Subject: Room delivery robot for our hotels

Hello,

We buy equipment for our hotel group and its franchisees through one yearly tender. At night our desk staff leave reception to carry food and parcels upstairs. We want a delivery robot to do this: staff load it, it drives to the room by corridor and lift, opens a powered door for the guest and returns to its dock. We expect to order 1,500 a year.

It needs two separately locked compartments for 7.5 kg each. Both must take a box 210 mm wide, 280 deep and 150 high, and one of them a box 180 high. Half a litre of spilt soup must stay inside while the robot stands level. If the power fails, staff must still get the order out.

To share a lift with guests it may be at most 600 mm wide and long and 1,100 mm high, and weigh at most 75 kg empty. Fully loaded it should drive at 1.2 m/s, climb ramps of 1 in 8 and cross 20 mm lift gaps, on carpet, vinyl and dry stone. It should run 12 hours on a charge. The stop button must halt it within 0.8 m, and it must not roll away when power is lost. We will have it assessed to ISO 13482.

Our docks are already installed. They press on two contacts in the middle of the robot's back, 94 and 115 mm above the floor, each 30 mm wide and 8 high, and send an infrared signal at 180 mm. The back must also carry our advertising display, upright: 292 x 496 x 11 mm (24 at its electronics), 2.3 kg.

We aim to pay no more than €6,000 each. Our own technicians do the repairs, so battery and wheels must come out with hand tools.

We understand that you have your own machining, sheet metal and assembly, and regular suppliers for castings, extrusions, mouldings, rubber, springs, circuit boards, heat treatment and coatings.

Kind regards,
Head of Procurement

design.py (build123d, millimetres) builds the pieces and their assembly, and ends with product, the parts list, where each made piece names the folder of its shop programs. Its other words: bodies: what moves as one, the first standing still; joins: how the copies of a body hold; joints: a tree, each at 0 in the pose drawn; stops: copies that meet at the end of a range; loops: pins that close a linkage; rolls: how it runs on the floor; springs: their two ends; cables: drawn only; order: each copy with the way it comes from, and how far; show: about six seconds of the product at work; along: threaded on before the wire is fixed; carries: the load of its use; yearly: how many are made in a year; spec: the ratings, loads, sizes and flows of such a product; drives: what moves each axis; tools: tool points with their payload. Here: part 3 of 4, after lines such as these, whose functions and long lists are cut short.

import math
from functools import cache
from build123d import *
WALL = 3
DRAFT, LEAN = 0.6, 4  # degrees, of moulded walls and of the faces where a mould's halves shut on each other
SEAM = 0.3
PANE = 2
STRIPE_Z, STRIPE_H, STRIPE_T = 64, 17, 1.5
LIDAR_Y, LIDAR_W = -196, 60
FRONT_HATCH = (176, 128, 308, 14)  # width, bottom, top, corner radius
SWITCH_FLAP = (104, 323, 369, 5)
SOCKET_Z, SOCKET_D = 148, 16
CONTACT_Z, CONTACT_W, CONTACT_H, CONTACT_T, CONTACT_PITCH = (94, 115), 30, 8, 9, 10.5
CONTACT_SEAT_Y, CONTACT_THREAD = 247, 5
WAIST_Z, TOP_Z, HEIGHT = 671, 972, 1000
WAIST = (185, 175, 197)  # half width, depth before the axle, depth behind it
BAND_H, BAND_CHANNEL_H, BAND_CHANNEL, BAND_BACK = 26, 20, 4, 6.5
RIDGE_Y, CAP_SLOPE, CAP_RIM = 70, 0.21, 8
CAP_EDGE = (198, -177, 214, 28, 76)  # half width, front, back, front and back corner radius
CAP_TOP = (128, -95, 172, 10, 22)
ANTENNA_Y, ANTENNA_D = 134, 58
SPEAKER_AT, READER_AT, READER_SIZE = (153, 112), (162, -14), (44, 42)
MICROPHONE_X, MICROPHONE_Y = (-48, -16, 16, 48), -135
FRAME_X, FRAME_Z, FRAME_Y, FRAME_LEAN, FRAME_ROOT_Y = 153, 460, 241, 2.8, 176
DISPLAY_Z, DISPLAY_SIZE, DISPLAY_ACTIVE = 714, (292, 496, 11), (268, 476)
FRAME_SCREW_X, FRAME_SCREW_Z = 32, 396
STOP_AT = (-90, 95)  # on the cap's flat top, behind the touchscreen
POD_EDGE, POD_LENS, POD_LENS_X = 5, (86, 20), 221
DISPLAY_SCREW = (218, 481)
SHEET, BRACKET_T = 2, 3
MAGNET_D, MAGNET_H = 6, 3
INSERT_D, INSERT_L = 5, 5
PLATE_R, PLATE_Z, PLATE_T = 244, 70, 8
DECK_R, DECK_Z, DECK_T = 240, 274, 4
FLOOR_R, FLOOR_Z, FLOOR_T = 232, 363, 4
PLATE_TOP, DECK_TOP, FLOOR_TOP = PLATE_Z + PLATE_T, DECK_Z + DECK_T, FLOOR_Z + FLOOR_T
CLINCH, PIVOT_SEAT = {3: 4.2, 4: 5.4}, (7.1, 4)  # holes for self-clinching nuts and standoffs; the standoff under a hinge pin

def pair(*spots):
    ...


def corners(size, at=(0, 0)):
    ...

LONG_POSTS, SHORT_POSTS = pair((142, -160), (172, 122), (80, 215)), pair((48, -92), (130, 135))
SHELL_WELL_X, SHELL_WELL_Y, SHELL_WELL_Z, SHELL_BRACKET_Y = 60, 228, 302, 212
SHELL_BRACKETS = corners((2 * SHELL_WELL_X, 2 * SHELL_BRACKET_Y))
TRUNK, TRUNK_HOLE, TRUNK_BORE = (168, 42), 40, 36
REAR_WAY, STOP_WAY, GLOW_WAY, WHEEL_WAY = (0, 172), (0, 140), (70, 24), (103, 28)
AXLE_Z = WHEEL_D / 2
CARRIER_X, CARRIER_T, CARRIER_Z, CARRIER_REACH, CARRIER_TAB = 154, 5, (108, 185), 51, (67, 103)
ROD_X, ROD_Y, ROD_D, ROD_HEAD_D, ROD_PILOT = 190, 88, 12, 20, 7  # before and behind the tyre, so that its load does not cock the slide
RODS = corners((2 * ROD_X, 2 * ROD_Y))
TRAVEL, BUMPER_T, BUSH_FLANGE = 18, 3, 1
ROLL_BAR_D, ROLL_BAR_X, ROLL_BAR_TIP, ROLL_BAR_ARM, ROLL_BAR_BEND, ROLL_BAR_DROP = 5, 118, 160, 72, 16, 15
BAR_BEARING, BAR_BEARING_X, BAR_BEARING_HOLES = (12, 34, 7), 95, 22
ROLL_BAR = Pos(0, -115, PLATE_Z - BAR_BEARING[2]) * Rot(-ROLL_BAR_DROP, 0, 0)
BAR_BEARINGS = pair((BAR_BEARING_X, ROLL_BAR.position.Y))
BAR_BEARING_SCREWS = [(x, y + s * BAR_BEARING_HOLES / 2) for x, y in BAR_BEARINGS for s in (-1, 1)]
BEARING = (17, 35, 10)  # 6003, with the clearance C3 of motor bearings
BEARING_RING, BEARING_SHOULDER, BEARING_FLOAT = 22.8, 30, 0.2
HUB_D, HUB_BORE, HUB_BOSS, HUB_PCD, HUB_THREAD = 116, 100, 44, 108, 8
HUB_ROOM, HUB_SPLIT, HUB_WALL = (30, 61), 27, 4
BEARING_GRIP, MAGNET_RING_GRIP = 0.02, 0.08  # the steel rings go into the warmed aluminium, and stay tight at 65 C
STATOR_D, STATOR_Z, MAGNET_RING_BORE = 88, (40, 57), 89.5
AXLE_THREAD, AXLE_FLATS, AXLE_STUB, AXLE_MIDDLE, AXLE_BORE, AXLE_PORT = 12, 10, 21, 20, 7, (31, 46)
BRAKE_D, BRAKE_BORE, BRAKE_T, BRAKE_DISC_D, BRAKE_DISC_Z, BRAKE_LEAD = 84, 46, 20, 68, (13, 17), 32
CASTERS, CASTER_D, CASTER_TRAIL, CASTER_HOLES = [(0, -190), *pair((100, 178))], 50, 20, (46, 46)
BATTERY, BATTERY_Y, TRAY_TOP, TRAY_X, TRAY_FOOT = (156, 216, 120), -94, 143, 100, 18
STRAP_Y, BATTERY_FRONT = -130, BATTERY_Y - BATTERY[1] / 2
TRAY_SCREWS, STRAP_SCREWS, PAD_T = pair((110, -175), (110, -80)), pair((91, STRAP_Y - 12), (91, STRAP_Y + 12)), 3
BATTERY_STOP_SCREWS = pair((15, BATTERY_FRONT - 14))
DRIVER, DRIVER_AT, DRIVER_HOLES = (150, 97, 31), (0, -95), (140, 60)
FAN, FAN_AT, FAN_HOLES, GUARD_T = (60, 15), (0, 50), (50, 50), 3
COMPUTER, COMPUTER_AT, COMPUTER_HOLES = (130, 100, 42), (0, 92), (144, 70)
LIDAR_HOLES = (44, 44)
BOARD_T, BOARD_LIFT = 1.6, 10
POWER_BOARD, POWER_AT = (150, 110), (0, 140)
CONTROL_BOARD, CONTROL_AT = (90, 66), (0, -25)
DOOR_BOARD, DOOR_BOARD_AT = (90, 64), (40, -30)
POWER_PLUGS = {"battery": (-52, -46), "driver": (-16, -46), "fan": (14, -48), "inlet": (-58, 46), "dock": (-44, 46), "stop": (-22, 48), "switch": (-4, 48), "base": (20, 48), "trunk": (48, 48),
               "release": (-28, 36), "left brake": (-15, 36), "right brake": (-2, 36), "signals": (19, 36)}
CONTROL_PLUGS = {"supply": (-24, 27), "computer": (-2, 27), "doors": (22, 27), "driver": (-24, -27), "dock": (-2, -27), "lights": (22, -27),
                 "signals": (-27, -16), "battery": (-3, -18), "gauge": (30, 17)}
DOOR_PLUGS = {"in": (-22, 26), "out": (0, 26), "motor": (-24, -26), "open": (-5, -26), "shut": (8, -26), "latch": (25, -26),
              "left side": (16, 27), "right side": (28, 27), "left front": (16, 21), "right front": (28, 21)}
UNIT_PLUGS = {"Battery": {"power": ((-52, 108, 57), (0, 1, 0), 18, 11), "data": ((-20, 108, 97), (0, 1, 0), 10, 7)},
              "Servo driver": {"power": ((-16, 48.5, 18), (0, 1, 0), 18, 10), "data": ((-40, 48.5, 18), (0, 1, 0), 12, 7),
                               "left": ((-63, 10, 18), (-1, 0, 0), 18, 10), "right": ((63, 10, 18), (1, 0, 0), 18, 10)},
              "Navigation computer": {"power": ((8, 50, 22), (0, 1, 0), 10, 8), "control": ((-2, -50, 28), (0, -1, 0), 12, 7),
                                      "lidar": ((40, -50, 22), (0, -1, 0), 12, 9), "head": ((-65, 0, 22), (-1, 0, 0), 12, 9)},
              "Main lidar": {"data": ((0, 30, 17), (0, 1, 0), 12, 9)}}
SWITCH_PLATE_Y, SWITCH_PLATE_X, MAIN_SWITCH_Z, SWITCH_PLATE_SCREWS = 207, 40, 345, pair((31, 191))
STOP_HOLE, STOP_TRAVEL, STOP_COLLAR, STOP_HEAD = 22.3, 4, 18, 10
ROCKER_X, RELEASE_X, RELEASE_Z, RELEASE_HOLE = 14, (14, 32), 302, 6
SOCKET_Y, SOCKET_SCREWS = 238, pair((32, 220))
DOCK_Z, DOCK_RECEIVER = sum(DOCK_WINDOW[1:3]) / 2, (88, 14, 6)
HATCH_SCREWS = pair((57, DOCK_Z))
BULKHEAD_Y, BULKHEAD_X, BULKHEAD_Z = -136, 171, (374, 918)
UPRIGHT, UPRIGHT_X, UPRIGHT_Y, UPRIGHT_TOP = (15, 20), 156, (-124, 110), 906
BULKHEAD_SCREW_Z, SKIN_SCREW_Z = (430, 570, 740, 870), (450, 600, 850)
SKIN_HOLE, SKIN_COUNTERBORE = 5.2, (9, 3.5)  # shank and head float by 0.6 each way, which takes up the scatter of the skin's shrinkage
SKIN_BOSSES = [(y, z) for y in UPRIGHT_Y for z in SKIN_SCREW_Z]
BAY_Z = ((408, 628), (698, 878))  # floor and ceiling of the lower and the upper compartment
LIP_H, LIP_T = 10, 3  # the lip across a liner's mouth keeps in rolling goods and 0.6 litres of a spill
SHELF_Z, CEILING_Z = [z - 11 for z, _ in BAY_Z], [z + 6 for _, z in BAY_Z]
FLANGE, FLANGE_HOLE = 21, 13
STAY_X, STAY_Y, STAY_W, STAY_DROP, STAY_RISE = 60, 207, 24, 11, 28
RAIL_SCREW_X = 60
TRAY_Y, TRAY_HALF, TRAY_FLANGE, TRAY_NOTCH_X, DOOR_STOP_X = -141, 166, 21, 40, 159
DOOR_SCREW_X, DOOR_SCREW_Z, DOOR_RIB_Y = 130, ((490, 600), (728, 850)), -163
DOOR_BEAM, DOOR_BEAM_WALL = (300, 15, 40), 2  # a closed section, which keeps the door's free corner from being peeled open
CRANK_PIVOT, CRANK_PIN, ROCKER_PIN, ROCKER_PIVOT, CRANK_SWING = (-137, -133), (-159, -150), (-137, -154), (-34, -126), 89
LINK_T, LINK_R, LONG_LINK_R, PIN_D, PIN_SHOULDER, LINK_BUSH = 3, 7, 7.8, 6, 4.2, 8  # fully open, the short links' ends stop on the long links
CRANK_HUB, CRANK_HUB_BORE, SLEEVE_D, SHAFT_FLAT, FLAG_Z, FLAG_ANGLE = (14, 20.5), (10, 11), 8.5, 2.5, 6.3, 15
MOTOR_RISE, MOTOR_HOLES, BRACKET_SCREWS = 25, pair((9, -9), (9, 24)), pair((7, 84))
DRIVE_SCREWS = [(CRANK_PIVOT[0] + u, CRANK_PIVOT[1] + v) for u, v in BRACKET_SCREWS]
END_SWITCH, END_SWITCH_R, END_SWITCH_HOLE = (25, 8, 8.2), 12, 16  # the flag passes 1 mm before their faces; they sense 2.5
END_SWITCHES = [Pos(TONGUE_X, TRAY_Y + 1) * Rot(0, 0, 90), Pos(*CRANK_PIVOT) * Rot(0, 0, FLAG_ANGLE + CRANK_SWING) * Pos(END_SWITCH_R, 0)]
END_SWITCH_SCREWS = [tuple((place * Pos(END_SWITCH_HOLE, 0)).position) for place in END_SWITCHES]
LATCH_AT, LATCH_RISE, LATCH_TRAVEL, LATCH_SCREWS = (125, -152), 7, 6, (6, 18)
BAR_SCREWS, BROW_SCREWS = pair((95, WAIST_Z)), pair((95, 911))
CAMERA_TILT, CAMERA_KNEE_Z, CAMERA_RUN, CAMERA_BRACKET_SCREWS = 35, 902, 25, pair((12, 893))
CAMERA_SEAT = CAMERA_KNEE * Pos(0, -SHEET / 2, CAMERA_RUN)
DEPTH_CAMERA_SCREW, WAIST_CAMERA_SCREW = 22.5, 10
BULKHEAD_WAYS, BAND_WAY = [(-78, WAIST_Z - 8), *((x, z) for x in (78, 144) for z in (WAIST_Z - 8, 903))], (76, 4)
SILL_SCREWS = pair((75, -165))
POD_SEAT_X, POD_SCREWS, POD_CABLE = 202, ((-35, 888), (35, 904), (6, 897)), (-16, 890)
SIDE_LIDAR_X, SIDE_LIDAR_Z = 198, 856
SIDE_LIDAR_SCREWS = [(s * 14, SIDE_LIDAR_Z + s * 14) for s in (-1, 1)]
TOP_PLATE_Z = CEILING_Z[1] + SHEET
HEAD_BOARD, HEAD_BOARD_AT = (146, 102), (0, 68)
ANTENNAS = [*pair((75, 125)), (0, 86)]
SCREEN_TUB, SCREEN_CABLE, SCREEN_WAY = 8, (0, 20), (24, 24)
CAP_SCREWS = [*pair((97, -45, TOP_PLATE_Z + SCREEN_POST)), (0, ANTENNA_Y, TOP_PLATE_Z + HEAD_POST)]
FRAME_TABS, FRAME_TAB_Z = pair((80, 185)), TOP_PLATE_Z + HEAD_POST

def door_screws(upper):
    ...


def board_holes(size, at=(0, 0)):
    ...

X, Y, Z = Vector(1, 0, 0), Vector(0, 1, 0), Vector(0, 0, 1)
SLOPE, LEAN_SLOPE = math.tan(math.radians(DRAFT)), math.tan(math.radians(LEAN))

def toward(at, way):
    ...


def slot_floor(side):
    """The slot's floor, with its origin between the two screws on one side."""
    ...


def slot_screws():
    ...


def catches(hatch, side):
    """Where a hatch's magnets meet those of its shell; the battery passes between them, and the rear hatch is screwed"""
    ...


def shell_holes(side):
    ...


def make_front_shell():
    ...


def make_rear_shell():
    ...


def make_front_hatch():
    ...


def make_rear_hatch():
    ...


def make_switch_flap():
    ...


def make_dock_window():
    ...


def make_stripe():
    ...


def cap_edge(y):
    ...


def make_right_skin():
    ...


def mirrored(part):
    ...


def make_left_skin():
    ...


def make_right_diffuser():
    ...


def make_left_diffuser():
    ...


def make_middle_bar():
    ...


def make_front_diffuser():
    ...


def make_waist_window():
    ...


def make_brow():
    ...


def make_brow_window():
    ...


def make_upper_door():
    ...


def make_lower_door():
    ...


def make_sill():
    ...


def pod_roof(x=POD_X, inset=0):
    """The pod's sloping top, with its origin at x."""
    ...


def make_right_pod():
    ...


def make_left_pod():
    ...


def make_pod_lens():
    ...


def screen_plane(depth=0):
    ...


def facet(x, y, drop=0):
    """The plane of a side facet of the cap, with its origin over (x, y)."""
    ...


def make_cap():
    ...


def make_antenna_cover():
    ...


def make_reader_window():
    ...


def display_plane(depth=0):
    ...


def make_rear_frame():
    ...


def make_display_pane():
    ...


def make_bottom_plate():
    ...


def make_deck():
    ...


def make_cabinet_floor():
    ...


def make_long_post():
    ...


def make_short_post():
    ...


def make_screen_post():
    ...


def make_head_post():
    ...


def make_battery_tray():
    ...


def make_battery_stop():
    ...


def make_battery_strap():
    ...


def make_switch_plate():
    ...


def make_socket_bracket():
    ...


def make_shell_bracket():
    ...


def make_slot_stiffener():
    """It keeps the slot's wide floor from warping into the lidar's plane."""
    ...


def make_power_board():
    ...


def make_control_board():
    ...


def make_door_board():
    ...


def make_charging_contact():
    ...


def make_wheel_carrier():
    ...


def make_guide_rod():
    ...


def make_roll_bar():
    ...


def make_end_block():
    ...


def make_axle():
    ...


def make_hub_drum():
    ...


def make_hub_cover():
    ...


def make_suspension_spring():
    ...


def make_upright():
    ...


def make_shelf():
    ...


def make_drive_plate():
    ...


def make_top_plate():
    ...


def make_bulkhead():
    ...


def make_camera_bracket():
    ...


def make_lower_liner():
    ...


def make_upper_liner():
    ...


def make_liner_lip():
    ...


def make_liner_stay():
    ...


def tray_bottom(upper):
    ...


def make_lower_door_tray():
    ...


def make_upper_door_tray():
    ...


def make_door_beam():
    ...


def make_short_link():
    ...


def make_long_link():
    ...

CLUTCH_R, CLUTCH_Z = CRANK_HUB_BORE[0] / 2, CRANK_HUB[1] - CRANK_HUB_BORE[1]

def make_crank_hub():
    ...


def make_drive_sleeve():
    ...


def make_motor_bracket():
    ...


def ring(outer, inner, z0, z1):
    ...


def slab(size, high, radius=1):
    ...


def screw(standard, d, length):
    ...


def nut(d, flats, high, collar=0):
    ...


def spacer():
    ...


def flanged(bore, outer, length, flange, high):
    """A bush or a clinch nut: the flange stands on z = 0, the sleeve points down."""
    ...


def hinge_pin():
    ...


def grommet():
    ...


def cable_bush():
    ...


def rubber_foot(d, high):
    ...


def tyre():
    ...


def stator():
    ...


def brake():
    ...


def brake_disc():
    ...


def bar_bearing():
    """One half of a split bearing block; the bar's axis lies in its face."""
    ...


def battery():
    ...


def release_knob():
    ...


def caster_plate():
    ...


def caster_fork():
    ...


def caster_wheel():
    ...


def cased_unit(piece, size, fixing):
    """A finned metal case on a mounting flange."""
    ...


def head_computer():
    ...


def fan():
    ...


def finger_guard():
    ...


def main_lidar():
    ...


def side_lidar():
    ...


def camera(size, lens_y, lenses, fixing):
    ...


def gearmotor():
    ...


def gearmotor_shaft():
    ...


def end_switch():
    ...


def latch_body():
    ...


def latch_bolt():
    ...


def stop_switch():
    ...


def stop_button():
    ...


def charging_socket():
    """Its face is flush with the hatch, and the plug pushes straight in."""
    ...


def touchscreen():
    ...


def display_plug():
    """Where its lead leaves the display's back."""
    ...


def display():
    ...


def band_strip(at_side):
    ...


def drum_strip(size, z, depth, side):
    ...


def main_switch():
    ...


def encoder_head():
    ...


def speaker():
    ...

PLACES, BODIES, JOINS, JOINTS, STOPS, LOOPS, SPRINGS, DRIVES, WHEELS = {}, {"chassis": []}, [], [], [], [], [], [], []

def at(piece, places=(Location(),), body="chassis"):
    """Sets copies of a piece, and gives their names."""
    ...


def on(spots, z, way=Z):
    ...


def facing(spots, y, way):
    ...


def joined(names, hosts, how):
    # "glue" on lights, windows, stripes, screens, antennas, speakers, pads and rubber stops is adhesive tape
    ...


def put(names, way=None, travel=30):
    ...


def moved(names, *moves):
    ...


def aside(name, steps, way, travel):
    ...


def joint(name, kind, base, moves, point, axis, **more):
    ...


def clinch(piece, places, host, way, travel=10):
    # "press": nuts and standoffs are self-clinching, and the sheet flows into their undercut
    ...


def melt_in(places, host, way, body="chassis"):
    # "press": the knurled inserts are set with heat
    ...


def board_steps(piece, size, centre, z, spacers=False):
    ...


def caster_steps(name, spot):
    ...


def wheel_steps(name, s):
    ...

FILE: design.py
def roll_bar_steps():
    bar, z = at("Roll bar", ROLL_BAR), ROLL_BAR.position.Z
    left, right = (list((ROLL_BAR * Pos(s * (CARRIER_X - CARRIER_T / 2), ROLL_BAR_ARM)).position) for s in (-1, 1))
    SPRINGS.append({"copy": bar[0], "from": ["left carrier", left], "to": ["right carrier", right]})
    fit = [put(bar), *(put(at("Bar bearing", [Pos(x, y, z) * Rot(90 - 90 * s, 0, 0) for x, y in BAR_BEARINGS]), s * Z) for s in (1, -1))]
    return [{"group": "roll bar", "steps": fit}, moved(["@roll bar"], Y * -24, Z * -50), put(at("Screw M4x20", on(BAR_BEARING_SCREWS, z - BAR_BEARING[2], -Z)), -Z)]


def chassis_steps():
    bottom = at("Bottom plate", Pos(0, 0, PLATE_Z))
    steps = [put(bottom), put(at("Long post", on(LONG_POSTS, PLATE_TOP)), Z), put(at("Cap screw M6x20", on(LONG_POSTS, PLATE_Z, -Z)), -Z)]
    for name, spot in zip(("front caster", "left caster", "right caster"), CASTERS):
        steps += caster_steps(name, spot)
    steps += [put(joined(at("Floor light", [Pos(x, y - 45, PLATE_Z - 2) for x, y in pair(GLOW_WAY)]), bottom, "glue"), -Z),
              put(at("Servo driver", Pos(*DRIVER_AT, PLATE_TOP)), Z), put(at("Screw M4x8", on(corners(DRIVER_HOLES, DRIVER_AT), PLATE_TOP + 3)), Z),
              put(joined(at("Cable sleeve", on(pair(GLOW_WAY), PLATE_TOP)), bottom, "press"), Z),
              put(at("Fan", Pos(*FAN_AT, PLATE_TOP)), Z), put(at("Finger guard", Pos(*FAN_AT, PLATE_TOP + FAN[1])), Z),
              put(at("Screw M4x25", on(corners(FAN_HOLES, FAN_AT), PLATE_TOP + FAN[1] + GUARD_T)), Z),
              *board_steps("Power board", POWER_BOARD, POWER_AT, PLATE_TOP, spacers=True)]
    holder = at("Socket bracket")
    inlet = [put(holder), clinch("Clinch nut M4", facing(HATCH_SCREWS, SOCKET_Y - BRACKET_T, -Y), holder, -Y),
             put(joined(at("Dock receiver", Plane((0, SOCKET_Y, DOCK_Z), x_dir=X, z_dir=Y).location), holder, "glue"), Y),
             put(at("Charging socket", toward((0, SOCKET_Y, SOCKET_Z), Y)), Y), put(at("Socket nut", toward((0, SOCKET_Y - BRACKET_T, SOCKET_Z), -Y)), -Y)]
    tray, strap = at("Battery tray", Pos(0, BATTERY_Y, PLATE_TOP)), at("Battery strap", Pos(0, STRAP_Y, TRAY_TOP))
    steps += [*aside("charging inlet", inlet, Z, 60), put(at("Screw M4x8", on(SOCKET_SCREWS, PLATE_TOP + BRACKET_T)), Z),
              *aside("battery tray", [put(tray), clinch("Clinch nut M4", on(STRAP_SCREWS + BATTERY_STOP_SCREWS, TRAY_TOP - SHEET, -Z), tray, -Z)], Z, 60),
              put(at("Screw M4x8", on(TRAY_SCREWS, PLATE_TOP + SHEET)), Z), put(at("Battery", Pos(0, BATTERY_Y, TRAY_TOP)), -Y, 250),
              put(at("Battery stop", Pos(0, BATTERY_FRONT, TRAY_TOP)), -Y), put(at("Screw M4x6", on(BATTERY_STOP_SCREWS, TRAY_TOP + SHEET)), Z),
              *aside("strap", [put(strap), put(joined(at("Battery pad", Pos(0, STRAP_Y, TRAY_TOP + BATTERY[2] - 1)), strap, "glue"), -Z, 140)], Z, 140),
              put(at("Screw M4x6", on(STRAP_SCREWS, TRAY_TOP + SHEET)), Z), *wheel_steps("left", -1), *wheel_steps("right", 1), *roll_bar_steps()]
    deck, bracket = at("Deck", Pos(0, 0, DECK_Z)), at("Switch plate")
    rocker = lambda s: Plane((s * ROCKER_X, SWITCH_PLATE_Y, MAIN_SWITCH_Z), x_dir=X, z_dir=Y).location
    controls = at("Main switch", rocker(1)) + at("Brake switch", rocker(-1)) + at("Release knob", facing([(x, RELEASE_Z) for x in RELEASE_X], SWITCH_PLATE_Y, Y))
    steps += aside("deck", [put(deck), put(joined(at("Grommet", on([*pair(TRUNK), REAR_WAY], DECK_Z)), deck, "snap"), Z),
                            put(at("Short post", on(SHORT_POSTS, DECK_TOP)), Z), put(at("Cap screw M6x16", on(SHORT_POSTS, DECK_Z, -Z)), -Z),
                            put(at("Main lidar", Pos(0, LIDAR_Y, DECK_TOP)), Z), put(at("Screw M3x8", on(corners(LIDAR_HOLES, (0, LIDAR_Y)), DECK_Z, -Z)), -Z),
                            *board_steps("Control board", CONTROL_BOARD, CONTROL_AT, DECK_TOP, spacers=True),
                            put(at("Navigation computer", Pos(*COMPUTER_AT, DECK_TOP)), Z), put(at("Screw M4x8", on(corners(COMPUTER_HOLES, COMPUTER_AT), DECK_TOP + 3)), Z),
                            *aside("switch plate", [put(bracket), clinch("Clinch nut M4", facing(pair((FRAME_SCREW_X, FRAME_SCREW_Z)), SWITCH_PLATE_Y - BRACKET_T, -Y), bracket, -Y)], Z, 30),
                            put(at("Screw M4x8", on(SWITCH_PLATE_SCREWS, DECK_TOP + BRACKET_T)), Z), put(joined(controls, bracket, "snap"), Y)], Z, 30)
    steps.append(put(at("Cap screw M6x16", on(LONG_POSTS + RODS, DECK_TOP)), Z))
    for k, (x, y) in enumerate(SHELL_BRACKETS):
        angle, inward = at("Shell bracket", Pos(x, y, DECK_TOP) * Rot(0, 0, 180 * (y < 0))), Y if y < 0 else -Y
        seat = toward((x, inward.Y * (BRACKET_T - SHELL_WELL_Y), SHELL_WELL_Z), inward)
        steps += aside(f"shell bracket {k + 1}", [put(angle), clinch("Clinch nut M4", seat, angle, inward)], Z, 30)
    steps.append(put(at("Screw M4x8", on(SHELL_BRACKETS, DECK_TOP + BRACKET_T)), Z))
    floor, feet = at("Cabinet floor", Pos(0, 0, FLOOR_Z)), pair(*((UPRIGHT_X + UPRIGHT[0] / 2, y) for y in UPRIGHT_Y))
    frame = [put(floor), put(joined(at("Grommet", on([*pair(TRUNK), STOP_WAY], FLOOR_Z)), floor, "snap"), Z),
             put(at("Upright", [Pos(x, y, FLOOR_TOP) * Rot(0, 0, 180 * (x < 0)) for x, y in feet]), Z), put(at("Cap screw M6x16", on(feet, FLOOR_Z, -Z)), -Z)]
    return steps + [{"group": "cabinet frame", "steps": frame}, moved(["@cabinet frame"], Z * 10, Y * -5, Z * 50), put(at("Cap screw M6x16", on(SHORT_POSTS, FLOOR_TOP)), Z)]


def base_cover_steps(name, side, piece, hatch):
    out, shell = side * Y, at(f"{name} shell")
    seats = joined(at("Magnet", [toward(p, -out) for p in catches(hatch, side)]), shell, "glue")
    steps = [put(shell), put(seats, out, 40), put(joined(at("Stripe", Pos(0, 0, STRIPE_Z) * Rot(0, 0, 90 - 90 * side)), shell, "glue"), out, 270)]
    if side < 0:
        steps += [put(joined(at("Charge gauge"), shell, "glue"), -out), put(at("Slot stiffener", [slot_floor(s) * Pos(0, 0, -WALL - BRACKET_T) for s in (-1, 1)]), -Z),
                  put(at("Screw M4x6", slot_screws()), Z.rotate(Axis.X, DRAFT), 60)]
    else:
        steps += [put(at("Charging contact", [Plane((0, CONTACT_SEAT_Y, z), x_dir=X, z_dir=-Y).location for z in CONTACT_Z]), Y),
                  put(at("Screw M3x6", facing(pair(*((CONTACT_PITCH, z) for z in CONTACT_Z)), CONTACT_SEAT_Y - 2, -Y)), -Y),
                  # The charging current runs from metal to metal: the lead's ring terminal is screwed to a brass post in the contact.
                  put(at("Spacer M3x10", facing([(0, z) for z in CONTACT_Z], CONTACT_SEAT_Y, -Y)), -Y),
                  put(at("Screw M3x6", facing([(0, z) for z in CONTACT_Z], CONTACT_SEAT_Y - BOARD_LIFT, -Y)), -Y)]
    steps = aside(f"{name.lower()} shell", steps, out, 330)
    steps += [put(at("Screw M4x8", [toward(point, -Z) for point, *_ in shell_holes(side)]), -Z),
              put(at("Screw M4x8", facing(pair((SHELL_WELL_X, SHELL_WELL_Z)), side * (SHELL_WELL_Y + WALL), out)), out)]
    # The cover is pulled off its magnets to reach the battery or the switches.
    body = piece.lower()
    cover, magnets = at(piece, body=body), at("Magnet", [toward(p, out) for p in catches(hatch, side)], body)
    joint(body, "slide", "chassis", body, catches(hatch, side)[0], out, range=[0, 120], loose=True)
    return steps + aside(body, [put(cover), put(joined(magnets, cover, "glue"), -out)], out, 70)


def rear_hatch_steps():
    cover = at("Rear hatch")
    return [*aside("rear hatch", [put(cover), put(joined(at("Dock window"), cover, "glue"), Y)], Y, 70), put(at("Screw M4x8", facing(HATCH_SCREWS, SOCKET_Y + WALL, Y)), Y)]


def plate_steps(piece, z):
    pan = at(piece, Pos(0, 0, z))
    fit = [put(pan), *(clinch("Clinch nut M4", [toward((s * (UPRIGHT_X - SHEET), y, z + FLANGE_HOLE), -s * X) for y in UPRIGHT_Y], pan, -s * X) for s in (-1, 1))]
    fit.append(clinch("Standoff M4x4", on([ROCKER_PIVOT, CRANK_PIVOT] if piece == "Shelf" else [ROCKER_PIVOT], z + SHEET, -Z), pan, Z))
    if piece == "Shelf":
        fit.append(clinch("Clinch nut M4", facing(pair((STAY_X, z - STAY_DROP)), STAY_Y - SHEET, -Y), pan, -Y))
    else:
        boards = board_holes(DOOR_BOARD, DOOR_BOARD_AT) + (board_holes(HEAD_BOARD, HEAD_BOARD_AT) if piece == "Top plate" else [])
        fit += [clinch("Clinch nut M4", facing([(RAIL_SCREW_X, z + FLANGE_HOLE)], BULKHEAD_Y + 2 * SHEET, Y), pan, Y), clinch("Clinch nut M4", on(DRIVE_SCREWS, z, -Z), pan, -Z),
                clinch("Clinch nut M3", on(END_SWITCH_SCREWS, z, -Z), pan, -Z), clinch("Standoff M3x12", on(boards, z), pan, -Z, 20)]
    name = f"{piece.lower()} at {z}"
    steps = [{"group": name, "steps": fit}, moved([f"@{name}"], Z * 50, Y * 350)]
    for s in (-1, 1):
        steps.append(put(at("Screw M4x20", [toward((s * (UPRIGHT_X + UPRIGHT[0]), y, z + FLANGE_HOLE), s * X) for y in UPRIGHT_Y]), s * X))
    if piece == "Shelf":
        return steps + [put(joined(at("Liner pad", on(pair((45, -60)), z + SHEET, -Z)), pan, "glue"), Z)]
    return steps + [put(joined(at("Hinge bush", Pos(*CRANK_PIVOT, z + SHEET)), pan, "press"), Z)]


def door_steps(upper):
    level = ("Lower", "Upper")[upper]
    name, ceiling = level.lower(), CEILING_Z[upper] + SHEET
    door, tray = f"{name} door", at(f"{level} door tray", body=f"{name} door")
    beam = at("Door beam", Pos(0, TRAY_Y - SHEET - DOOR_BEAM[1] / 2, sum(DOOR_SCREW_Z[upper]) / 2), door)
    build, hang = [put(tray), put(joined(beam, tray, "glue"), -Y)], []  # with epoxy
    for top, z in ((True, ceiling), (False, SHELF_Z[upper] + SHEET)):
        # The top links lie on the tray's upper flange, and the bottom links under the lower one, where they carry the door.
        way, tab, low = (Z, z, z + BUSH_FLANGE) if top else (-Z, tray_bottom(upper), z + BUSH_FLANGE)
        bars = []
        for piece, pivot, pin in (("Short link", CRANK_PIVOT, CRANK_PIN), ("Long link", ROCKER_PIVOT, ROCKER_PIN)):
            driven = top and piece == "Short link"
            body = f"{name} crank" if driven else f"{name} {'top' if top else 'bottom'} {piece.lower()}"
            bar = at(piece, Plane((*pivot, low), x_dir=Vector(pin) - Vector(pivot), z_dir=Z).location, body)
            fit, bars = [put(bar)], bars + bar
            if driven:
                centre = Pos(*pivot, low) * Rot(0, 0, FLAG_ANGLE)
                hub = joined(at("Crank hub", centre, body), bar, "solder")  # silver-brazed with a torch
                clutch = joined(at("Tolerance ring", centre * Pos(0, 0, CLUTCH_Z), body), hub, "press")  # its waves spring, and slip under overload
                fit += [put(hub, Z), put(clutch, Z), put(joined(at("Drive sleeve", centre * Pos(0, 0, CLUTCH_Z), body), clutch, "press"), Z),
                        # This screw's head is the flag of the end switch for the open door.
                        put(at("Cap screw M4x6", centre * toward((CRANK_HUB[0] / 2, 0, FLAG_Z), X), body), X.rotate(Axis.Z, FLAG_ANGLE))]
                hang.append(put(at("Hinge pin", toward((*pivot, low), -Z), body), -Z))
                joint(door, "hinge", "chassis", body, (*pivot, z), Z, range=[0, CRANK_SWING], after={f"{name} latch": LATCH_TRAVEL})
                joint(f"{door} pin", "hinge", body, door, (*pin, low), Z)
            else:
                fit.append(put(joined(at("Hinge bush", toward((*pivot, low), -Z), body), bar, "press"), -Z))
                hang.append(put(at("Hinge pin", Pos(*pivot, z)), Z))
                joint(body, "hinge", "chassis", body, (*pivot, low), Z)
                LOOPS.append({"between": [body, door], "at": [*pin, low], "axis": list(Z)})
            fit.append(put(joined(at("Hinge bush", toward((*pin, tab + way.Z * BUSH_FLANGE), -way), body), bar, "press"), -way))
            build += [*aside(body, fit, way, 30), put(at("Hinge pin", toward((*pin, tab), way), door), way)]
        build.append(put(at("Jam nut M4", on((CRANK_PIN, ROCKER_PIN), tab - way.Z * SHEET, -way), door), -way, 10))
        STOPS.append({"joint": door, "at": CRANK_SWING, "between": bars})
    leaf = at(f"{level} door", body=door)
    build += [*aside(f"{door} skin", [put(leaf), melt_in(facing(door_screws(upper), TRAY_Y - SHEET, Y), leaf, Y, door)], -Y, 80), put(at("Screw M4x8", facing(door_screws(upper), TRAY_Y, Y), door), Y)]
    steps = [put(at("Screw M4x6", facing([(RAIL_SCREW_X, CEILING_Z[upper] + FLANGE_HOLE)], BULKHEAD_Y, -Y)), -Y),
             put(joined(at("Door stop", facing([(DOOR_STOP_X, BAY_Z[upper][0] + 60), (DOOR_STOP_X, BAY_Z[upper][1] - 25)], BULKHEAD_Y, Y)), ["Bulkhead-1"], "glue"), -Y),
             {"group": door, "steps": build}, moved([f"@{door}"], Y * -25, Z * 12, Y * -100), *hang]
    steps += [put(at("End switch", [Pos(0, 0, ceiling) * place for place in END_SWITCHES]), Y), put(at("Screw M3x12", on(END_SWITCH_SCREWS, ceiling + END_SWITCH[2])), Z)]
    foot = Pos(*CRANK_PIVOT, ceiling)
    seat = foot * Pos(0, 0, MOTOR_RISE)
    motor = at("Gearmotor", seat) + at("Gearmotor shaft", seat * Rot(0, 0, FLAG_ANGLE), f"{name} crank")
    drive = [put(at("Motor bracket", foot)), put(motor, Z), put(at("Screw M3x6", [foot * p for p in on(MOTOR_HOLES, MOTOR_RISE - SHEET, -Z)]), -Z)]
    steps += [*aside(f"{door} drive", drive, Z, 30), put(at("Screw M4x6", on(DRIVE_SCREWS, ceiling + SHEET)), Z),
              *board_steps("Door board", DOOR_BOARD, DOOR_BOARD_AT, ceiling)]
    spot = Pos(*LATCH_AT, ceiling + LATCH_RISE)
    latch = at("Latch solenoid", spot) + at("Latch bolt", spot, f"{name} bolt")
    # The bolt's own spring drops it into the tray's flange, so a door stays locked without current.
    # A knob behind the rear hatch draws it by a Bowden cable.
    joint(f"{name} latch", "slide", "chassis", f"{name} bolt", spot.position, Z, range=[0, LATCH_TRAVEL])
    DRIVES.extend([{"joint": door, "by": motor, "rated": 1.5, "peak": 1.5, "speed": 90}, {"joint": f"{name} latch", "by": latch, "rated": 3, "peak": 5, "speed": 60}])
    return steps + [put(latch, Z), put(at("Screw M3x6", facing([(LATCH_AT[0], spot.position.Z + z) for z in LATCH_SCREWS], BULKHEAD_Y + SHEET, Y)), Y, 10)]


def waist_camera_steps():
    return [put(at("Waist camera", Pos(0, BULKHEAD_Y, WAIST_Z)), -Y, 60), put(at("Screw M3x6", facing(pair((WAIST_CAMERA_SCREW, WAIST_Z)), BULKHEAD_Y + SHEET, Y)), Y, 10)]


def depth_camera_steps():
    back = Y.rotate(Axis.X, CAMERA_TILT)
    fit = [put(at("Camera bracket")), put(at("Depth camera", CAMERA_SEAT), -back), put(at("Screw M3x6", [CAMERA_SEAT * p for p in facing(pair((DEPTH_CAMERA_SCREW, 0)), SHEET, Y)]), back)]
    return [*aside("depth camera", fit, Z, 60), put(at("Screw M3x6", facing(CAMERA_BRACKET_SCREWS, BULKHEAD_Y + SHEET, Y)), Y, 10)]


def fascia_steps(piece, screws):
    """The middle bar or the brow."""
    back, cover = BULKHEAD_Y + SHEET, at(piece)
    layers = ("Left front light", "Right front light", "Front diffuser", "Waist window") if piece == "Middle bar" else ("Brow window",)
    return [*aside(piece.lower(), [put(cover), melt_in(facing(screws, BULKHEAD_Y, Y), cover, Y), *(put(joined(at(layer), cover, "glue"), -Y) for layer in layers)], -Y, 60),
            put(at("Screw M4x8", facing(screws, back, Y)), Y, 15)]


def side_steps(name, s):
    out, shell, pod = s * X, at(f"{name} skin"), at(f"{name} pod")
    inward = lambda x, spots: [toward((s * x, y, z), -out) for y, z in spots]
    roof = pod_roof(POD_LENS_X, 1)
    flip = lambda v: Vector(s * v.X, v.Y, v.Z)
    lens = Plane(flip(roof.origin + roof.z_dir * STRIPE_T * (s < 0)), x_dir=flip(roof.x_dir), z_dir=flip(roof.z_dir) * s).location
    pane = joined(at("Pod lens", lens), pod, "glue")
    lamp = joined(at("Pod light", lens * Pos(0, 0, -2 if s > 0 else STRIPE_T)), pane, "glue")
    fit = [put(shell), melt_in(inward(UPRIGHT_X + UPRIGHT[0], SKIN_BOSSES), shell, -out),
           put(joined(at(f"{name} side light"), shell, "glue"), out, 50), put(joined(at(f"{name} diffuser"), shell, "glue"), out, 50),
           put(at("Side lidar", Pos(s * SIDE_LIDAR_X, 0, SIDE_LIDAR_Z) * Rot(0, 0, 90 - 90 * s)), out), put(at("Screw M3x8", inward(SIDE_LIDAR_X - WALL, SIDE_LIDAR_SCREWS)), -out),
           *aside(f"{name.lower()} pod", [put(pod), melt_in(inward(POD_SEAT_X, POD_SCREWS), pod, -out), *aside(f"{name.lower()} pod lamp", [put(pane), put(lamp, -out)], out, 40)], out, 60),
           put(at("Screw M4x8", inward(POD_SEAT_X - WALL, POD_SCREWS)), -out)]
    return aside(f"{name.lower()} side", fit, out, 90) + [put(at("Screw M4x16", inward(UPRIGHT_X + SKIN_COUNTERBORE[1], SKIN_BOSSES)), -out)]


def liner_steps(upper):
    level, floor = ("Lower", "Upper")[upper], BAY_Z[upper][0]
    tub, bosses, tabs = at(f"{level} liner", Pos(0, BULKHEAD_Y, floor)), pair((STAY_X, floor + STAY_RISE)), pair((STAY_X, SHELF_Z[upper] - STAY_DROP))
    lip = joined(at("Liner lip", Pos(0, BULKHEAD_Y + LIP_T, floor) * Rot(90, 0, 0)), tub, "glue")  # solvent cement seals the seam
    return [*aside(f"{level.lower()} liner", [put(tub), melt_in(facing(bosses, STAY_Y, Y), tub, Y), put(lip, -Y)], Y, 380),
            put(at("Liner stay", [Pos(x, STAY_Y + SHEET, z) * Rot(90, 0, 0) for x, z in tabs]), Y), put(at("Screw M4x6", facing(bosses + tabs, STAY_Y + SHEET, Y)), Y)]


def rear_steps():
    frame = at("Rear frame")
    fit = [put(frame), put(joined(at("Display", display_plane(PANE + 2).location), frame, "glue"), -Y, 80), put(joined(at("Display pane", display_plane(PANE).location), frame, "glue"), Y)]
    wall = FRAME_X - (DISPLAY_SCREW[0] - FRAME_ROOT_Y) * SLOPE
    fit.append(put(at("Display spacer", [toward((s * DISPLAY_SIZE[0] / 2, *DISPLAY_SCREW), s * X) for s in (-1, 1)]), -Y, 60))
    fit += [put(at("Screw M3x12", toward((s * wall, *DISPLAY_SCREW), s * X)), s * X) for s in (-1, 1)]
    return [*aside("rear frame", fit, Y, 90), put(at("Screw M4x12", on(FRAME_TABS, TOP_Z - SEAM)), Z),
            put(at("Screw M4x8", facing(pair((FRAME_SCREW_X, FRAME_SCREW_Z)), SWITCH_PLATE_Y + WALL, Y)), Y, 40)]


def cap_steps():
    cap = at("Cap")
    under = lambda plane, high: plane.offset(-high).location
    rise = (cap_edge(CAP_TOP[1]) + HEIGHT - TOP_Z - cap_edge(CAP_EDGE[1]) - CAP_RIM) / (CAP_TOP[1] - CAP_EDGE[1])
    brim = Plane((0, MICROPHONE_Y, cap_edge(CAP_EDGE[1]) + CAP_RIM + rise * (MICROPHONE_Y - CAP_EDGE[1]) - WALL), x_dir=X, z_dir=(0, -rise, 1))
    fittings = (at("Speaker", [under(facet(x, y, WALL), 12) for x, y in pair(SPEAKER_AT)]) + at("Code reader", under(facet(*READER_AT, WALL), 16))
                + at("Microphone array", under(brim, 3)) + at("Antenna", [Pos(x, y, HEIGHT - WALL - 1) for x, y in ANTENNAS]))
    button = toward((*STOP_AT, HEIGHT), Z)
    stop = at("Stop switch", button) + at("Stop button", button, "stop button")
    joint("stop button", "slide", "chassis", "stop button", button.position, -Z, range=[0, STOP_TRAVEL], holds_by=stop)
    return [*aside("cap", [put(cap), put(stop, Z, 80), put(at("Stop switch nut", toward((*STOP_AT, HEIGHT - WALL), -Z)), -Z, 50), put(joined(fittings, cap, "glue"), -Z, 50), put(joined(at("Reader window", under(facet(*READER_AT), STRIPE_T)), cap, "glue"), Z)], Z, 100),
            put(at("Screw M4x12", [Pos(x, y, z + WALL) for x, y, z in CAP_SCREWS]), Z, 50),
            put(joined(at("Touchscreen", screen_plane(PANE).location) + at("Antenna cover", Pos(0, ANTENNA_Y, HEIGHT - PANE)), cap, "glue"), Z)]


ORDER = [*chassis_steps(),
         *plate_steps("Shelf", SHELF_Z[0]), *plate_steps("Drive plate", CEILING_Z[0]),
         put(at("Bulkhead"), -Y, 120), put(joined(at("Cable bush", facing(BULKHEAD_WAYS, BULKHEAD_Y, Y)), ["Bulkhead-1"], "snap"), -Y),
         put(at("Screw M4x12", facing(pair(*((UPRIGHT_X + UPRIGHT[0] / 2, z) for z in BULKHEAD_SCREW_Z)), BULKHEAD_Y, -Y)), -Y),
         moved(at("Sill"), Y * -8, Z * 30), put(at("Screw M4x8", on(SILL_SCREWS, FLOOR_TOP + WALL)), Z),
         *door_steps(False), *waist_camera_steps(), *fascia_steps("Middle bar", BAR_SCREWS),
         *plate_steps("Shelf", SHELF_Z[1]), *plate_steps("Top plate", CEILING_Z[1]),
         *door_steps(True), *depth_camera_steps(), *fascia_steps("Brow", BROW_SCREWS),
         *board_steps("Interaction computer", HEAD_BOARD, HEAD_BOARD_AT, TOP_PLATE_Z),
         put(at("Screen post", on(CAP_SCREWS[:2], TOP_PLATE_Z)) + at("Head post", on(CAP_SCREWS[2:] + FRAME_TABS, TOP_PLATE_Z)), Z),
         put(at("Screw M4x8", on(CAP_SCREWS + FRAME_TABS, CEILING_Z[1], -Z)), -Z),
         *side_steps("Left", -1), *side_steps("Right", 1), *liner_steps(False), *liner_steps(True), *rear_steps(), *cap_steps(),
         *base_cover_steps("Front", -1, "Front hatch", FRONT_HATCH), *base_cover_steps("Rear", 1, "Switch flap", SWITCH_FLAP), *rear_hatch_steps()]


# ---------------------------------------------------------------- cables
def cable(d, *points, finish="black rubber"):
    """A cable along straight runs with round bends. A point is (x, y, z) on the chassis, or (x, y, z, body)."""
    line, bodies = [Vector(p[:3]) for p in points], [p[3] if len(p) > 3 else "chassis" for p in points]
    runs = [b - a for a, b in zip(line, line[1:])]
    ways, room = [run.normalized() for run in runs], [run.length * (0.48 if 0 < k < len(runs) - 1 else 0.95) for k, run in enumerate(runs)]
    marks = [(bodies[0], line[0], ways[0])]
    for k in range(1, len(runs)):
        lead = min(4 * d, room[k - 1], room[k])
        marks += [(bodies[k], line[k] - ways[k - 1] * lead, ways[k - 1]), (bodies[k], line[k] + ways[k] * lead, ways[k])]
    marks.append((bodies[-1], line[-1], ways[-1]))
    return {"d": d, "finish": finish, "through": [[body, [round(v, 1) for v in p], [round(v, 3) for v in way]] for body, p, way in marks]}


def socket(plugs, centre, floor):
    """For a board: the two points by which a cable rises from one of its sockets to a height."""
    def rise(name, z, offset=0):
        x, y = centre[0] + plugs[name][0] + offset, centre[1] + plugs[name][1]
        return [(x, y, floor + BOARD_LIFT + BOARD_T), (x, y, z)]
    return rise


def riser(x, y, z0, z1):
    return [(x, y, z0), (x, y, z1)]


def plug(piece, name, run):
    """For a bought unit: the two points by which a cable leaves one of its sockets."""
    spot, way, *_ = UNIT_PLUGS[piece][name]
    return [tuple(PLACES[piece][0].position + spot + Vector(way) * length) for length in (0, run)]

def harness():
    power, control = socket(POWER_PLUGS, POWER_AT, PLATE_TOP), socket(CONTROL_PLUGS, CONTROL_AT, DECK_TOP)
    doors, level = [socket(DOOR_PLUGS, DOOR_BOARD_AT, z + SHEET) for z in CEILING_Z], [z + 39 for z in CEILING_Z]
    (tx, ty), (gx, gy), post_y = TRUNK, GLOW_WAY, CONTACT_SEAT_Y - BOARD_LIFT - 1.6
    to_driver = lambda name, x: [(x, 12, 120), *plug("Servo driver", name, 32)[::-1]]
    to_computer = lambda name, run: plug("Navigation computer", name, run)[::-1]
    to_head = lambda s, y, z=935: riser(s * 66, y, z, TOP_PLATE_Z + BOARD_LIFT + 15)
    to_switch = lambda k, z: [tuple((END_SWITCHES[k] * Pos(END_SWITCH[0] + tail, 0, z + 7)).position) for tail in (12, 0)]
    from_camera = [tuple((CAMERA_SEAT * Pos(x, -12, -3)).position) for x in (45, 78)]
    red, blue = {"finish": "red rubber"}, {"finish": "blue rubber"}
    wires = [cable(8, *power("battery", 200), plug("Battery", "power", 0)[0], **red),
             cable(3, *plug("Battery", "data", 28), *riser(10 - tx, ty, 240, 314), *control("battery", 314)[::-1]),
             cable(7, *power("driver", 120), *to_driver("power", -16), **red),
             cable(2, *power("fan", 108), *riser(8, FAN_AT[1] + 8, 108, PLATE_TOP + FAN[1])),
             *(cable(3, *power("dock", z + 25, 5 * k - 2.5), (-25, 205, z + 15), (0, 215, z), (0, post_y, z), **red) for k, z in enumerate(CONTACT_Z)),
             cable(5, *power("inlet", SOCKET_Z + 6), (0, 196, SOCKET_Z), (0, SOCKET_Y - 10, SOCKET_Z), **red),
             cable(4, *power("stop", 200), *riser(-9, 180, 250, 322), *riser(*STOP_WAY, 348, 382), *riser(-tx, ty + 18, 382, 945), *riser(*STOP_AT, 945, HEIGHT - 36), finish="yellow rubber"),
             cable(4, *power("switch", 200), *riser(ROCKER_X, 172, 250, MAIN_SWITCH_Z), (ROCKER_X, SWITCH_PLATE_Y - 17, MAIN_SWITCH_Z), **red),
             cable(3, *power("release", 200), *riser(-ROCKER_X, 172, 250, MAIN_SWITCH_Z), (-ROCKER_X, SWITCH_PLATE_Y - 17, MAIN_SWITCH_Z), **red),
             cable(4, *power("signals", 190), *riser(0, 170, 250, 328), *control("signals", 328)[::-1]),
             cable(4, *power("base", 200, -3), (8, 164, 250), *to_computer("power", 22), **red),
             cable(3, *power("base", 215, 3), *riser(-8, 163, 255, 324), *control("supply", 324)[::-1], **red),
             cable(3, *control("computer", 306), plug("Navigation computer", "control", 0)[0]),
             cable(3, *control("driver", 308), *riser(-tx - 8, ty, 308, 228), *riser(-40, 80, 228, 120), *to_driver("data", -40)),
             cable(3, *control("dock", 333), *riser(7, 182, 333, 225), *riser(7, SOCKET_Y + 3, 225, DOCK_Z + DOCK_RECEIVER[1] / 2)),
             cable(3, *control("lights", 308), *riser(tx + 10, ty, 308, 220), *riser(gx + 2, gy, 220, PLATE_Z)),
             cable(3, *riser(gx - 2, gy, PLATE_Z, 104), *riser(-gx, gy, 104, PLATE_Z)),
             cable(3, *control("gauge", 314), *riser(tx - 10, ty, 314, 250), (90, 10, 250), *riser(90, -210, 250, 100), *riser(20, -249, 100, STRIPE_Z + 13)),
             cable(5, *plug("Main lidar", "data", 31), (75, -125, 295), (75, 5, 300), *to_computer("lidar", 27), **blue),
             cable(5, *power("trunk", 228, -3), *riser(tx, ty - 8, 228, level[0]), *doors[0]("in", level[0], 3)[::-1], **red),
             cable(5, *power("trunk", 240, 3), *riser(tx, ty + 8, 240, 935), *to_head(1, ty + 8), **red),
             cable(3, *control("doors", 342), *riser(-tx, ty - 8, 342, level[0]), *doors[0]("in", level[0], -3)[::-1]),
             cable(5, *plug("Navigation computer", "head", 45), *riser(-tx, ty + 8, 320, 935), *to_head(-1, ty + 8), **blue),
             cable(5, *doors[0]("out", level[0] + 6), *riser(tx, 18, level[0] + 6, level[1]), *doors[1]("in", level[1])[::-1], **red),
             cable(3, (15, -148, WAIST_Z), (78, -148, WAIST_Z - 8), (78, -105, WAIST_Z - 8), *riser(tx, -70, WAIST_Z - 8, 928), *to_head(1, 36, 928)),
             cable(3, *from_camera, (78, -148, 903), (78, -105, 903), (125, -70, 915), (125, 90, 926), *to_head(1, 90, 926)),
             cable(5, display_plug(), *riser(30, 114, 935, TOP_PLATE_Z + 18)),
             cable(4, *riser(*SCREEN_CABLE, cap_edge(SCREEN_CABLE[1]) + 21, TOP_PLATE_Z + 18)),
             cable(3, (0, MICROPHONE_Y + 6, 942), (0, -100, 940), *riser(-25, 22, 940, TOP_PLATE_Z + 18)),
             cable(3, (READER_AT[0] - 22, READER_AT[1] + 2, 967), (122, -5, 955), *to_head(1, 43, 948)),
             *(cable(1.5, *riser(x, y, HEIGHT - WALL - 1, 960), *riser(x / 5 - 20, 114, 935, TOP_PLATE_Z + 18)) for x, y in ANTENNAS)]
    for name, s in (("left", -1), ("right", 1)):
        on_carrier = lambda *points: [(s * x, -s * y, z, f"{name} carrier") for x, y, z in points]
        port, stator_x, (py, pz) = CARRIER_X + AXLE_PORT[0] + 3, CARRIER_X + STATOR_Z[0], POD_CABLE
        wires += [cable(6, *plug("Servo driver", name, 27), (s * 80, 62, 122), (s * 128, 62, 135), *on_carrier((110, 0, 130), (110, 0, AXLE_Z), (port - 8, 0, AXLE_Z))),
                  # In the hub, the motor's cable parts into three phases of 1 mm2 and the encoder's lead.
                  *(cable(1.8, *on_carrier((port - 8, 0.2, AXLE_Z + z), (port + 2.5, 0.2, AXLE_Z + z), (port, 24, AXLE_Z + z), (stator_x - 2.5, 31, AXLE_Z + z))) for z in (-2, 0, 2)),
                  cable(1.5, *on_carrier((port - 8, -1.5, AXLE_Z), (port + 3, -1.5, AXLE_Z), (port + 3, 18, AXLE_Z), (port + 3, 18, AXLE_Z - 20), (port + 3, 9, AXLE_Z - 20))),
                  cable(3, *power(f"{name} brake", 165), (s * 100, 80, 165), (s * 100, 30, 175), *on_carrier((132, 0, 160), (132, 0, AXLE_Z + BRAKE_LEAD), (CARRIER_X, 0, AXLE_Z + BRAKE_LEAD))),
                  cable(2, *riser(s * 205, py, SIDE_LIDAR_Z + 19, pz), *riser(s * 178, py, pz, 942), *to_head(s, 62, 942)),
                  cable(1.5, (s * 217, py, 912), (s * 205, py, pz + 3), *riser(s * 184, py, pz + 3, 946), *to_head(s, 70, 946)),
                  cable(2, *riser(s * (SPEAKER_AT[0] - 3), SPEAKER_AT[1], 978, 950), *to_head(s, 100, 950)),
                  cable(1.5, (s * (WAIST[0] - BAND_CHANNEL), BAND_WAY[1], WAIST_Z), (s * 150, BAND_WAY[1], WAIST_Z - 4), *doors[0](f"{name} side", WAIST_Z - 4)[::-1]),
                  cable(1.5, (s * BAND_WAY[0], -170, WAIST_Z), (s * BAND_WAY[0], -158, WAIST_Z), (s * 79, -145, WAIST_Z - 5.5), (s * 79, -100, WAIST_Z - 5.5), *doors[0](f"{name} front", WAIST_Z + 11)[::-1])]
    for door, z, high, (x, hole), knob, lane in zip(doors, CEILING_Z, level, BULKHEAD_WAYS[-2:], RELEASE_X, (tx - 6, tx + 6)):
        to_latch = lambda up: [(x, -105, hole + up), (x, -156, hole + up), (LATCH_AT[0] + 9, -156, hole + up)]
        wires += [cable(4, *door("motor", high), (-60, -30, high), (-134, -30, high), (-134, CRANK_PIVOT[1] + 69, high)),
                  cable(2, *door("shut", high - 8), (115, -75, z + 18), *to_switch(0, z)),
                  cable(2, *door("open", high - 8), (-10, -85, z + 22), *to_switch(1, z)),
                  cable(2, *door("latch", high - 5), *to_latch(-2)),
                  cable(3, (knob, SWITCH_PLATE_Y - 9, RELEASE_Z), (knob, 186, RELEASE_Z), (knob + 35, 160, 338), *riser(lane, ty, 338, high), (lane - 8, -50, high), *to_latch(1.2), finish="grey rubber")]
    return wires


# Rails. Battery, 25.6 V, 30 A fuse on the power board. From it:
#   drives, 25.6 V, 14 A rated and 25 A peak, through the relay to the servo driver and from there to both hub motors and encoders;
#   switched, 25.6 V, 5 A fuse, through the main switch to the converters and the stop switch;
#   enabled, 25.6 V, 2.2 A at most, through the stop switch to the relay's coil, the driver's precharge and, by the trunk, the door boards;
#   brakes, 25.6 V, 1.4 A to lift and 0.2 A to hold: from enabled, as long as the relay's coil is on;
#   12 V, 3 A (2.4 A drawn): navigation computer, main lidar, fan and, by the trunk, the display;
#   head, 12 V, 3 A (1.6 A drawn): by the trunk, the interaction computer;
#   5 V, 1 A: control board, dock receiver, floor lights and charge gauge.
# The stop switch's second contact breaks the control board's run signal to the relay, the brakes and the driver's enable input.
# So either contact cuts the wheels and applies both brakes, as any loss of power does. The control board reads both contacts
# and the drives' and brakes' rails; it gives run only after a reset on the touchscreen, and once the driver is precharged.
# The brake switch beside the main switch lifts the brakes for pushing; while it is on, run is withheld.
# Contacts and socket each charge through their own diode and 10 A fuse, and each is sensed; the pack reports its charge by RS-485.
# Each door board drives its gearmotor (0.39 A opening, 0.21 A closing) and latch (0.4 A), and reads its encoder, end switches and bolt contact.
# The lower one lights the band, with a socket for each strip; on the upper one these stay empty.
# The interaction computer feeds cameras, side lidars, pod lights, code reader, microphones, speakers, antennas and both screens.
# The two grey cables are the latches' Bowden cables.
CABLES = harness()


def copies(piece, shape):
    return [place * shape for place in PLACES[piece]]


if __name__ == "__main__":
    assembly = Compound(children=[
        *copies("Front shell", make_front_shell()),  # Front shell
        *copies("Rear shell", make_rear_shell()),  # Rear shell
        *copies("Front hatch", make_front_hatch()),  # Front hatch
        *copies("Rear hatch", make_rear_hatch()),  # Rear hatch
        *copies("Switch flap", make_switch_flap()),  # Switch flap
        *copies("Dock window", make_dock_window()),  # Dock window
        *copies("Stripe", make_stripe()),  # Stripe
        *copies("Right skin", make_right_skin()),  # Right skin
        *copies("Left skin", make_left_skin()),  # Left skin
        *copies("Right diffuser", make_right_diffuser()),  # Right diffuser
        *copies("Left diffuser", make_left_diffuser()),  # Left diffuser
        *copies("Middle bar", make_middle_bar()),  # Middle bar
        *copies("Front diffuser", make_front_diffuser()),  # Front diffuser
        *copies("Waist window", make_waist_window()),  # Waist window
        *copies("Brow", make_brow()),  # Brow
        *copies("Brow window", make_brow_window()),  # Brow window
        *copies("Upper door", make_upper_door()),  # Upper door
        *copies("Lower door", make_lower_door()),  # Lower door
        *copies("Sill", make_sill()),  # Sill
        *copies("Right pod", make_right_pod()),  # Right pod
        *copies("Left pod", make_left_pod()),  # Left pod
        *copies("Pod lens", make_pod_lens()),  # Pod lens
        *copies("Cap", make_cap()),  # Cap
        *copies("Antenna cover", make_antenna_cover()),  # Antenna cover
        *copies("Reader window", make_reader_window()),  # Reader window
        *copies("Rear frame", make_rear_frame()),  # Rear frame
        *copies("Display pane", make_display_pane()),  # Display pane
        *copies("Bottom plate", make_bottom_plate()),  # Bottom plate
        *copies("Deck", make_deck()),  # Deck
        *copies("Cabinet floor", make_cabinet_floor()),  # Cabinet floor
        *copies("Long post", make_long_post()),  # Long post
        *copies("Short post", make_short_post()),  # Short post
        *copies("Screen post", make_screen_post()),  # Screen post
        *copies("Head post", make_head_post()),  # Head post
        *copies("Battery tray", make_battery_tray()),  # Battery tray
        *copies("Battery strap", make_battery_strap()),  # Battery strap
        *copies("Battery stop", make_battery_stop()),  # Battery stop
        *copies("Switch plate", make_switch_plate()),  # Switch plate
        *copies("Socket bracket", make_socket_bracket()),  # Socket bracket
        *copies("Shell bracket", make_shell_bracket()),  # Shell bracket
        *copies("Power board", make_power_board()),  # Power board
        *copies("Control board", make_control_board()),  # Control board
        *copies("Door board", make_door_board()),  # Door board
        *copies("Charging contact", make_charging_contact()),  # Charging contact
        *copies("Wheel carrier", make_wheel_carrier()),  # Wheel carrier
        *copies("Guide rod", make_guide_rod()),  # Guide rod
        *copies("End block", make_end_block()),  # End block
        *copies("Axle", make_axle()),  # Axle
        *copies("Hub drum", make_hub_drum()),  # Hub drum
        *copies("Hub cover", make_hub_cover()),  # Hub cover
        *copies("Suspension spring", make_suspension_spring()),  # Suspension spring
        *copies("Upright", make_upright()),  # Upright
        *copies("Shelf", make_shelf()),  # Shelf
        *copies("Drive plate", make_drive_plate()),  # Drive plate
        *copies("Top plate", make_top_plate()),  # Top plate
        *copies("Bulkhead", make_bulkhead()),  # Bulkhead
        *copies("Lower liner", make_lower_liner()),  # Lower liner
        *copies("Upper liner", make_upper_liner()),  # Upper liner
        *copies("Liner stay", make_liner_stay()),  # Liner stay
        *copies("Lower door tray", make_lower_door_tray()),  # Lower door tray
        *copies("Upper door tray", make_upper_door_tray()),  # Upper door tray
        *copies("Short link", make_short_link()),  # Short link
        *copies("Long link", make_long_link()),  # Long link
        *copies("Crank hub", make_crank_hub()),  # Crank hub
        *copies("Drive sleeve", make_drive_sleeve()),  # Drive sleeve
        *copies("Motor bracket", make_motor_bracket()),  # Motor bracket
        *copies("Roll bar", make_roll_bar()),  # Roll bar
        *copies("Slot stiffener", make_slot_stiffener()),  # Slot stiffener
        *copies("Camera bracket", make_camera_bracket()),  # Camera bracket
        *copies("Liner lip", make_liner_lip()),  # Liner lip
        *copies("Door beam", make_door_beam()),  # Door beam
        *copies("Screw M3x6", screw("ISO7380", 3, 6)),  # Screw M3x6
        *copies("Screw M3x8", screw("ISO7380", 3, 8)),  # Screw M3x8
        *copies("Screw M3x12", screw("ISO7380", 3, 12)),  # Screw M3x12
        *copies("Screw M4x6", screw("ISO7380", 4, 6)),  # Screw M4x6
        *copies("Screw M4x8", screw("ISO7380", 4, 8)),  # Screw M4x8
        *copies("Screw M4x12", screw("ISO7380", 4, 12)),  # Screw M4x12
        *copies("Screw M4x16", screw("ISO7380", 4, 16)),  # Screw M4x16
        *copies("Screw M4x20", screw("ISO7380", 4, 20)),  # Screw M4x20
        *copies("Screw M4x25", screw("ISO7380", 4, 25)),  # Screw M4x25
        *copies("Screw M5x8", screw("ISO7380", 5, 8)),  # Screw M5x8
        *copies("Cap screw M3x10", screw("ISO4762", 3, 10)),  # Cap screw M3x10
        *copies("Cap screw M4x6", screw("ISO4762", 4, 6)),  # Cap screw M4x6
        *copies("Cap screw M6x16", screw("ISO4762", 6, 16)),  # Cap screw M6x16
        *copies("Cap screw M6x20", screw("ISO4762", 6, 20)),  # Cap screw M6x20
        *copies("Spacer M3x10", spacer()),  # Spacer M3x10
        *copies("Standoff M3x12", ring(CLINCH[3], 3, 0, SHEET + BOARD_LIFT)),  # Standoff M3x12
        *copies("Standoff M4x4", ring(PIVOT_SEAT[0], 4, 0, PIVOT_SEAT[1])),  # Standoff M4x4
        *copies("Insert M4", ring(INSERT_D, 4, -INSERT_L, 0)),  # Insert M4
        *copies("Clinch nut M3", flanged(3, CLINCH[3], 0.9, 6.3, 1.5)),  # Clinch nut M3
        *copies("Clinch nut M4", flanged(4, CLINCH[4], 0.9, 7.9, 2)),  # Clinch nut M4
        *copies("Jam nut M4", nut(4, 7, 2)),  # Jam nut M4
        *copies("Axle nut", nut(AXLE_THREAD, 18, 10.8, collar=3.6)),  # Axle nut
        *copies("Magnet", ring(MAGNET_D, 0, 0, MAGNET_H)),  # Magnet
        *copies("Bearing inner ring", ring(BEARING_RING, BEARING[0], 0, BEARING[2])),  # Bearing inner ring
        *copies("Bearing outer ring", ring(BEARING[1], BEARING_RING + 0.05, 0, BEARING[2])),  # Bearing outer ring
        *copies("Main switch", main_switch()),  # Main switch
        *copies("Brake switch", main_switch()),  # Brake switch
        *copies("Hinge pin", hinge_pin()),  # Hinge pin
        *copies("Hinge bush", flanged(PIN_D + 0.03, LINK_BUSH + 0.04, LINK_T, 12, BUSH_FLANGE)),  # Hinge bush
        *copies("Guide bush", flanged(ROD_D + 0.08, ROD_D + 2.04, 6, 20, BUSH_FLANGE)),  # Guide bush
        *copies("Bumper ring", ring(ROD_HEAD_D - 1, ROD_D + 1, 0, BUMPER_T)),  # Bumper ring
        *copies("Axle spacer", ring(22, BEARING[0] + 0.1, 0, HUB_ROOM[0] - BEARING[2])),  # Axle spacer
        *copies("Display spacer", ring(7, 3.2, 0, 3.5)),  # Display spacer
        *copies("Cable bush", cable_bush()),  # Cable bush
        *copies("Cable sleeve", flanged(8, 10.4, PLATE_T - 0.5, 13, 1.5)),  # Cable sleeve
        *copies("Grommet", grommet()),  # Grommet
        *copies("Tolerance ring", ring(CRANK_HUB_BORE[0] + 0.08, SLEEVE_D - 0.08, 0, 10)),  # Tolerance ring
        *copies("Door stop", rubber_foot(10, BULKHEAD_Y - TRAY_Y)),  # Door stop
        *copies("Liner pad", rubber_foot(20, 8)),  # Liner pad
        *copies("Battery pad", slab((40, 15), PAD_T + 1)),  # Battery pad
        *copies("Tyre", tyre()),  # Tyre
        *copies("Stator", stator()),  # Stator
        *copies("Magnet ring", ring(HUB_BORE + MAGNET_RING_GRIP, MAGNET_RING_BORE, *STATOR_Z)),  # Magnet ring
        *copies("Encoder head", encoder_head()),  # Encoder head
        *copies("Encoder ring", ring(52, 40, HUB_ROOM[0], HUB_ROOM[0] + 2)),  # Encoder ring
        *copies("Brake", brake()),  # Brake
        *copies("Brake disc", brake_disc()),  # Brake disc
        *copies("Bar bearing", bar_bearing()),  # Bar bearing
        *copies("Caster plate", caster_plate()),  # Caster plate
        *copies("Caster fork", caster_fork()),  # Caster fork
        *copies("Caster wheel", caster_wheel()),  # Caster wheel
        *copies("Battery", battery()),  # Battery
        *copies("Servo driver", cased_unit("Servo driver", DRIVER, DRIVER_HOLES)),  # Servo driver
        *copies("Navigation computer", cased_unit("Navigation computer", COMPUTER, COMPUTER_HOLES)),  # Navigation computer
        *copies("Interaction computer", head_computer()),  # Interaction computer
        *copies("Fan", fan()),  # Fan
        *copies("Finger guard", finger_guard()),  # Finger guard
        *copies("Main lidar", main_lidar()),  # Main lidar
        *copies("Side lidar", side_lidar()),  # Side lidar
        *copies("Depth camera", camera((90, 23, 18), 20, (-28, 0, 28), DEPTH_CAMERA_SCREW)),  # Depth camera
        *copies("Waist camera", camera((30, 26, 22), 26, (0,), WAIST_CAMERA_SCREW)),  # Waist camera
        *copies("Gearmotor", gearmotor()),  # Gearmotor
        *copies("Gearmotor shaft", gearmotor_shaft()),  # Gearmotor shaft
        *copies("End switch", end_switch()),  # End switch
        *copies("Latch solenoid", latch_body()),  # Latch solenoid
        *copies("Latch bolt", latch_bolt()),  # Latch bolt
        *copies("Release knob", release_knob()),  # Release knob
        *copies("Stop switch", stop_switch()),  # Stop switch
        *copies("Stop button", stop_button()),  # Stop button
        *copies("Stop switch nut", nut(22, 26, 4)),  # Stop switch nut
        *copies("Charging socket", charging_socket()),  # Charging socket
        *copies("Socket nut", nut(SOCKET_D, 19, 3)),  # Socket nut
        *copies("Touchscreen", touchscreen()),  # Touchscreen
        *copies("Display", display()),  # Display
        *copies("Speaker", speaker()),  # Speaker
        *copies("Code reader", slab((40, 38), 16, 3)),  # Code reader
        *copies("Microphone array", slab((112, 12), 3)),  # Microphone array
        *copies("Antenna", slab((60, 14), 1)),  # Antenna
        *copies("Dock receiver", slab(DOCK_RECEIVER[:2], DOCK_RECEIVER[2])),  # Dock receiver
        *copies("Charge gauge", drum_strip((76, 10), STRIPE_Z + STRIPE_H / 2, WALL, -1)),  # Charge gauge
        *copies("Floor light", slab((10, 110), 2)),  # Floor light
        *copies("Pod light", slab((60, 5), 2)),  # Pod light
        *copies("Right side light", band_strip(True)),  # Right side light
        *copies("Right front light", band_strip(False)),  # Right front light
        *copies("Left side light", mirrored(band_strip(True))),  # Left side light
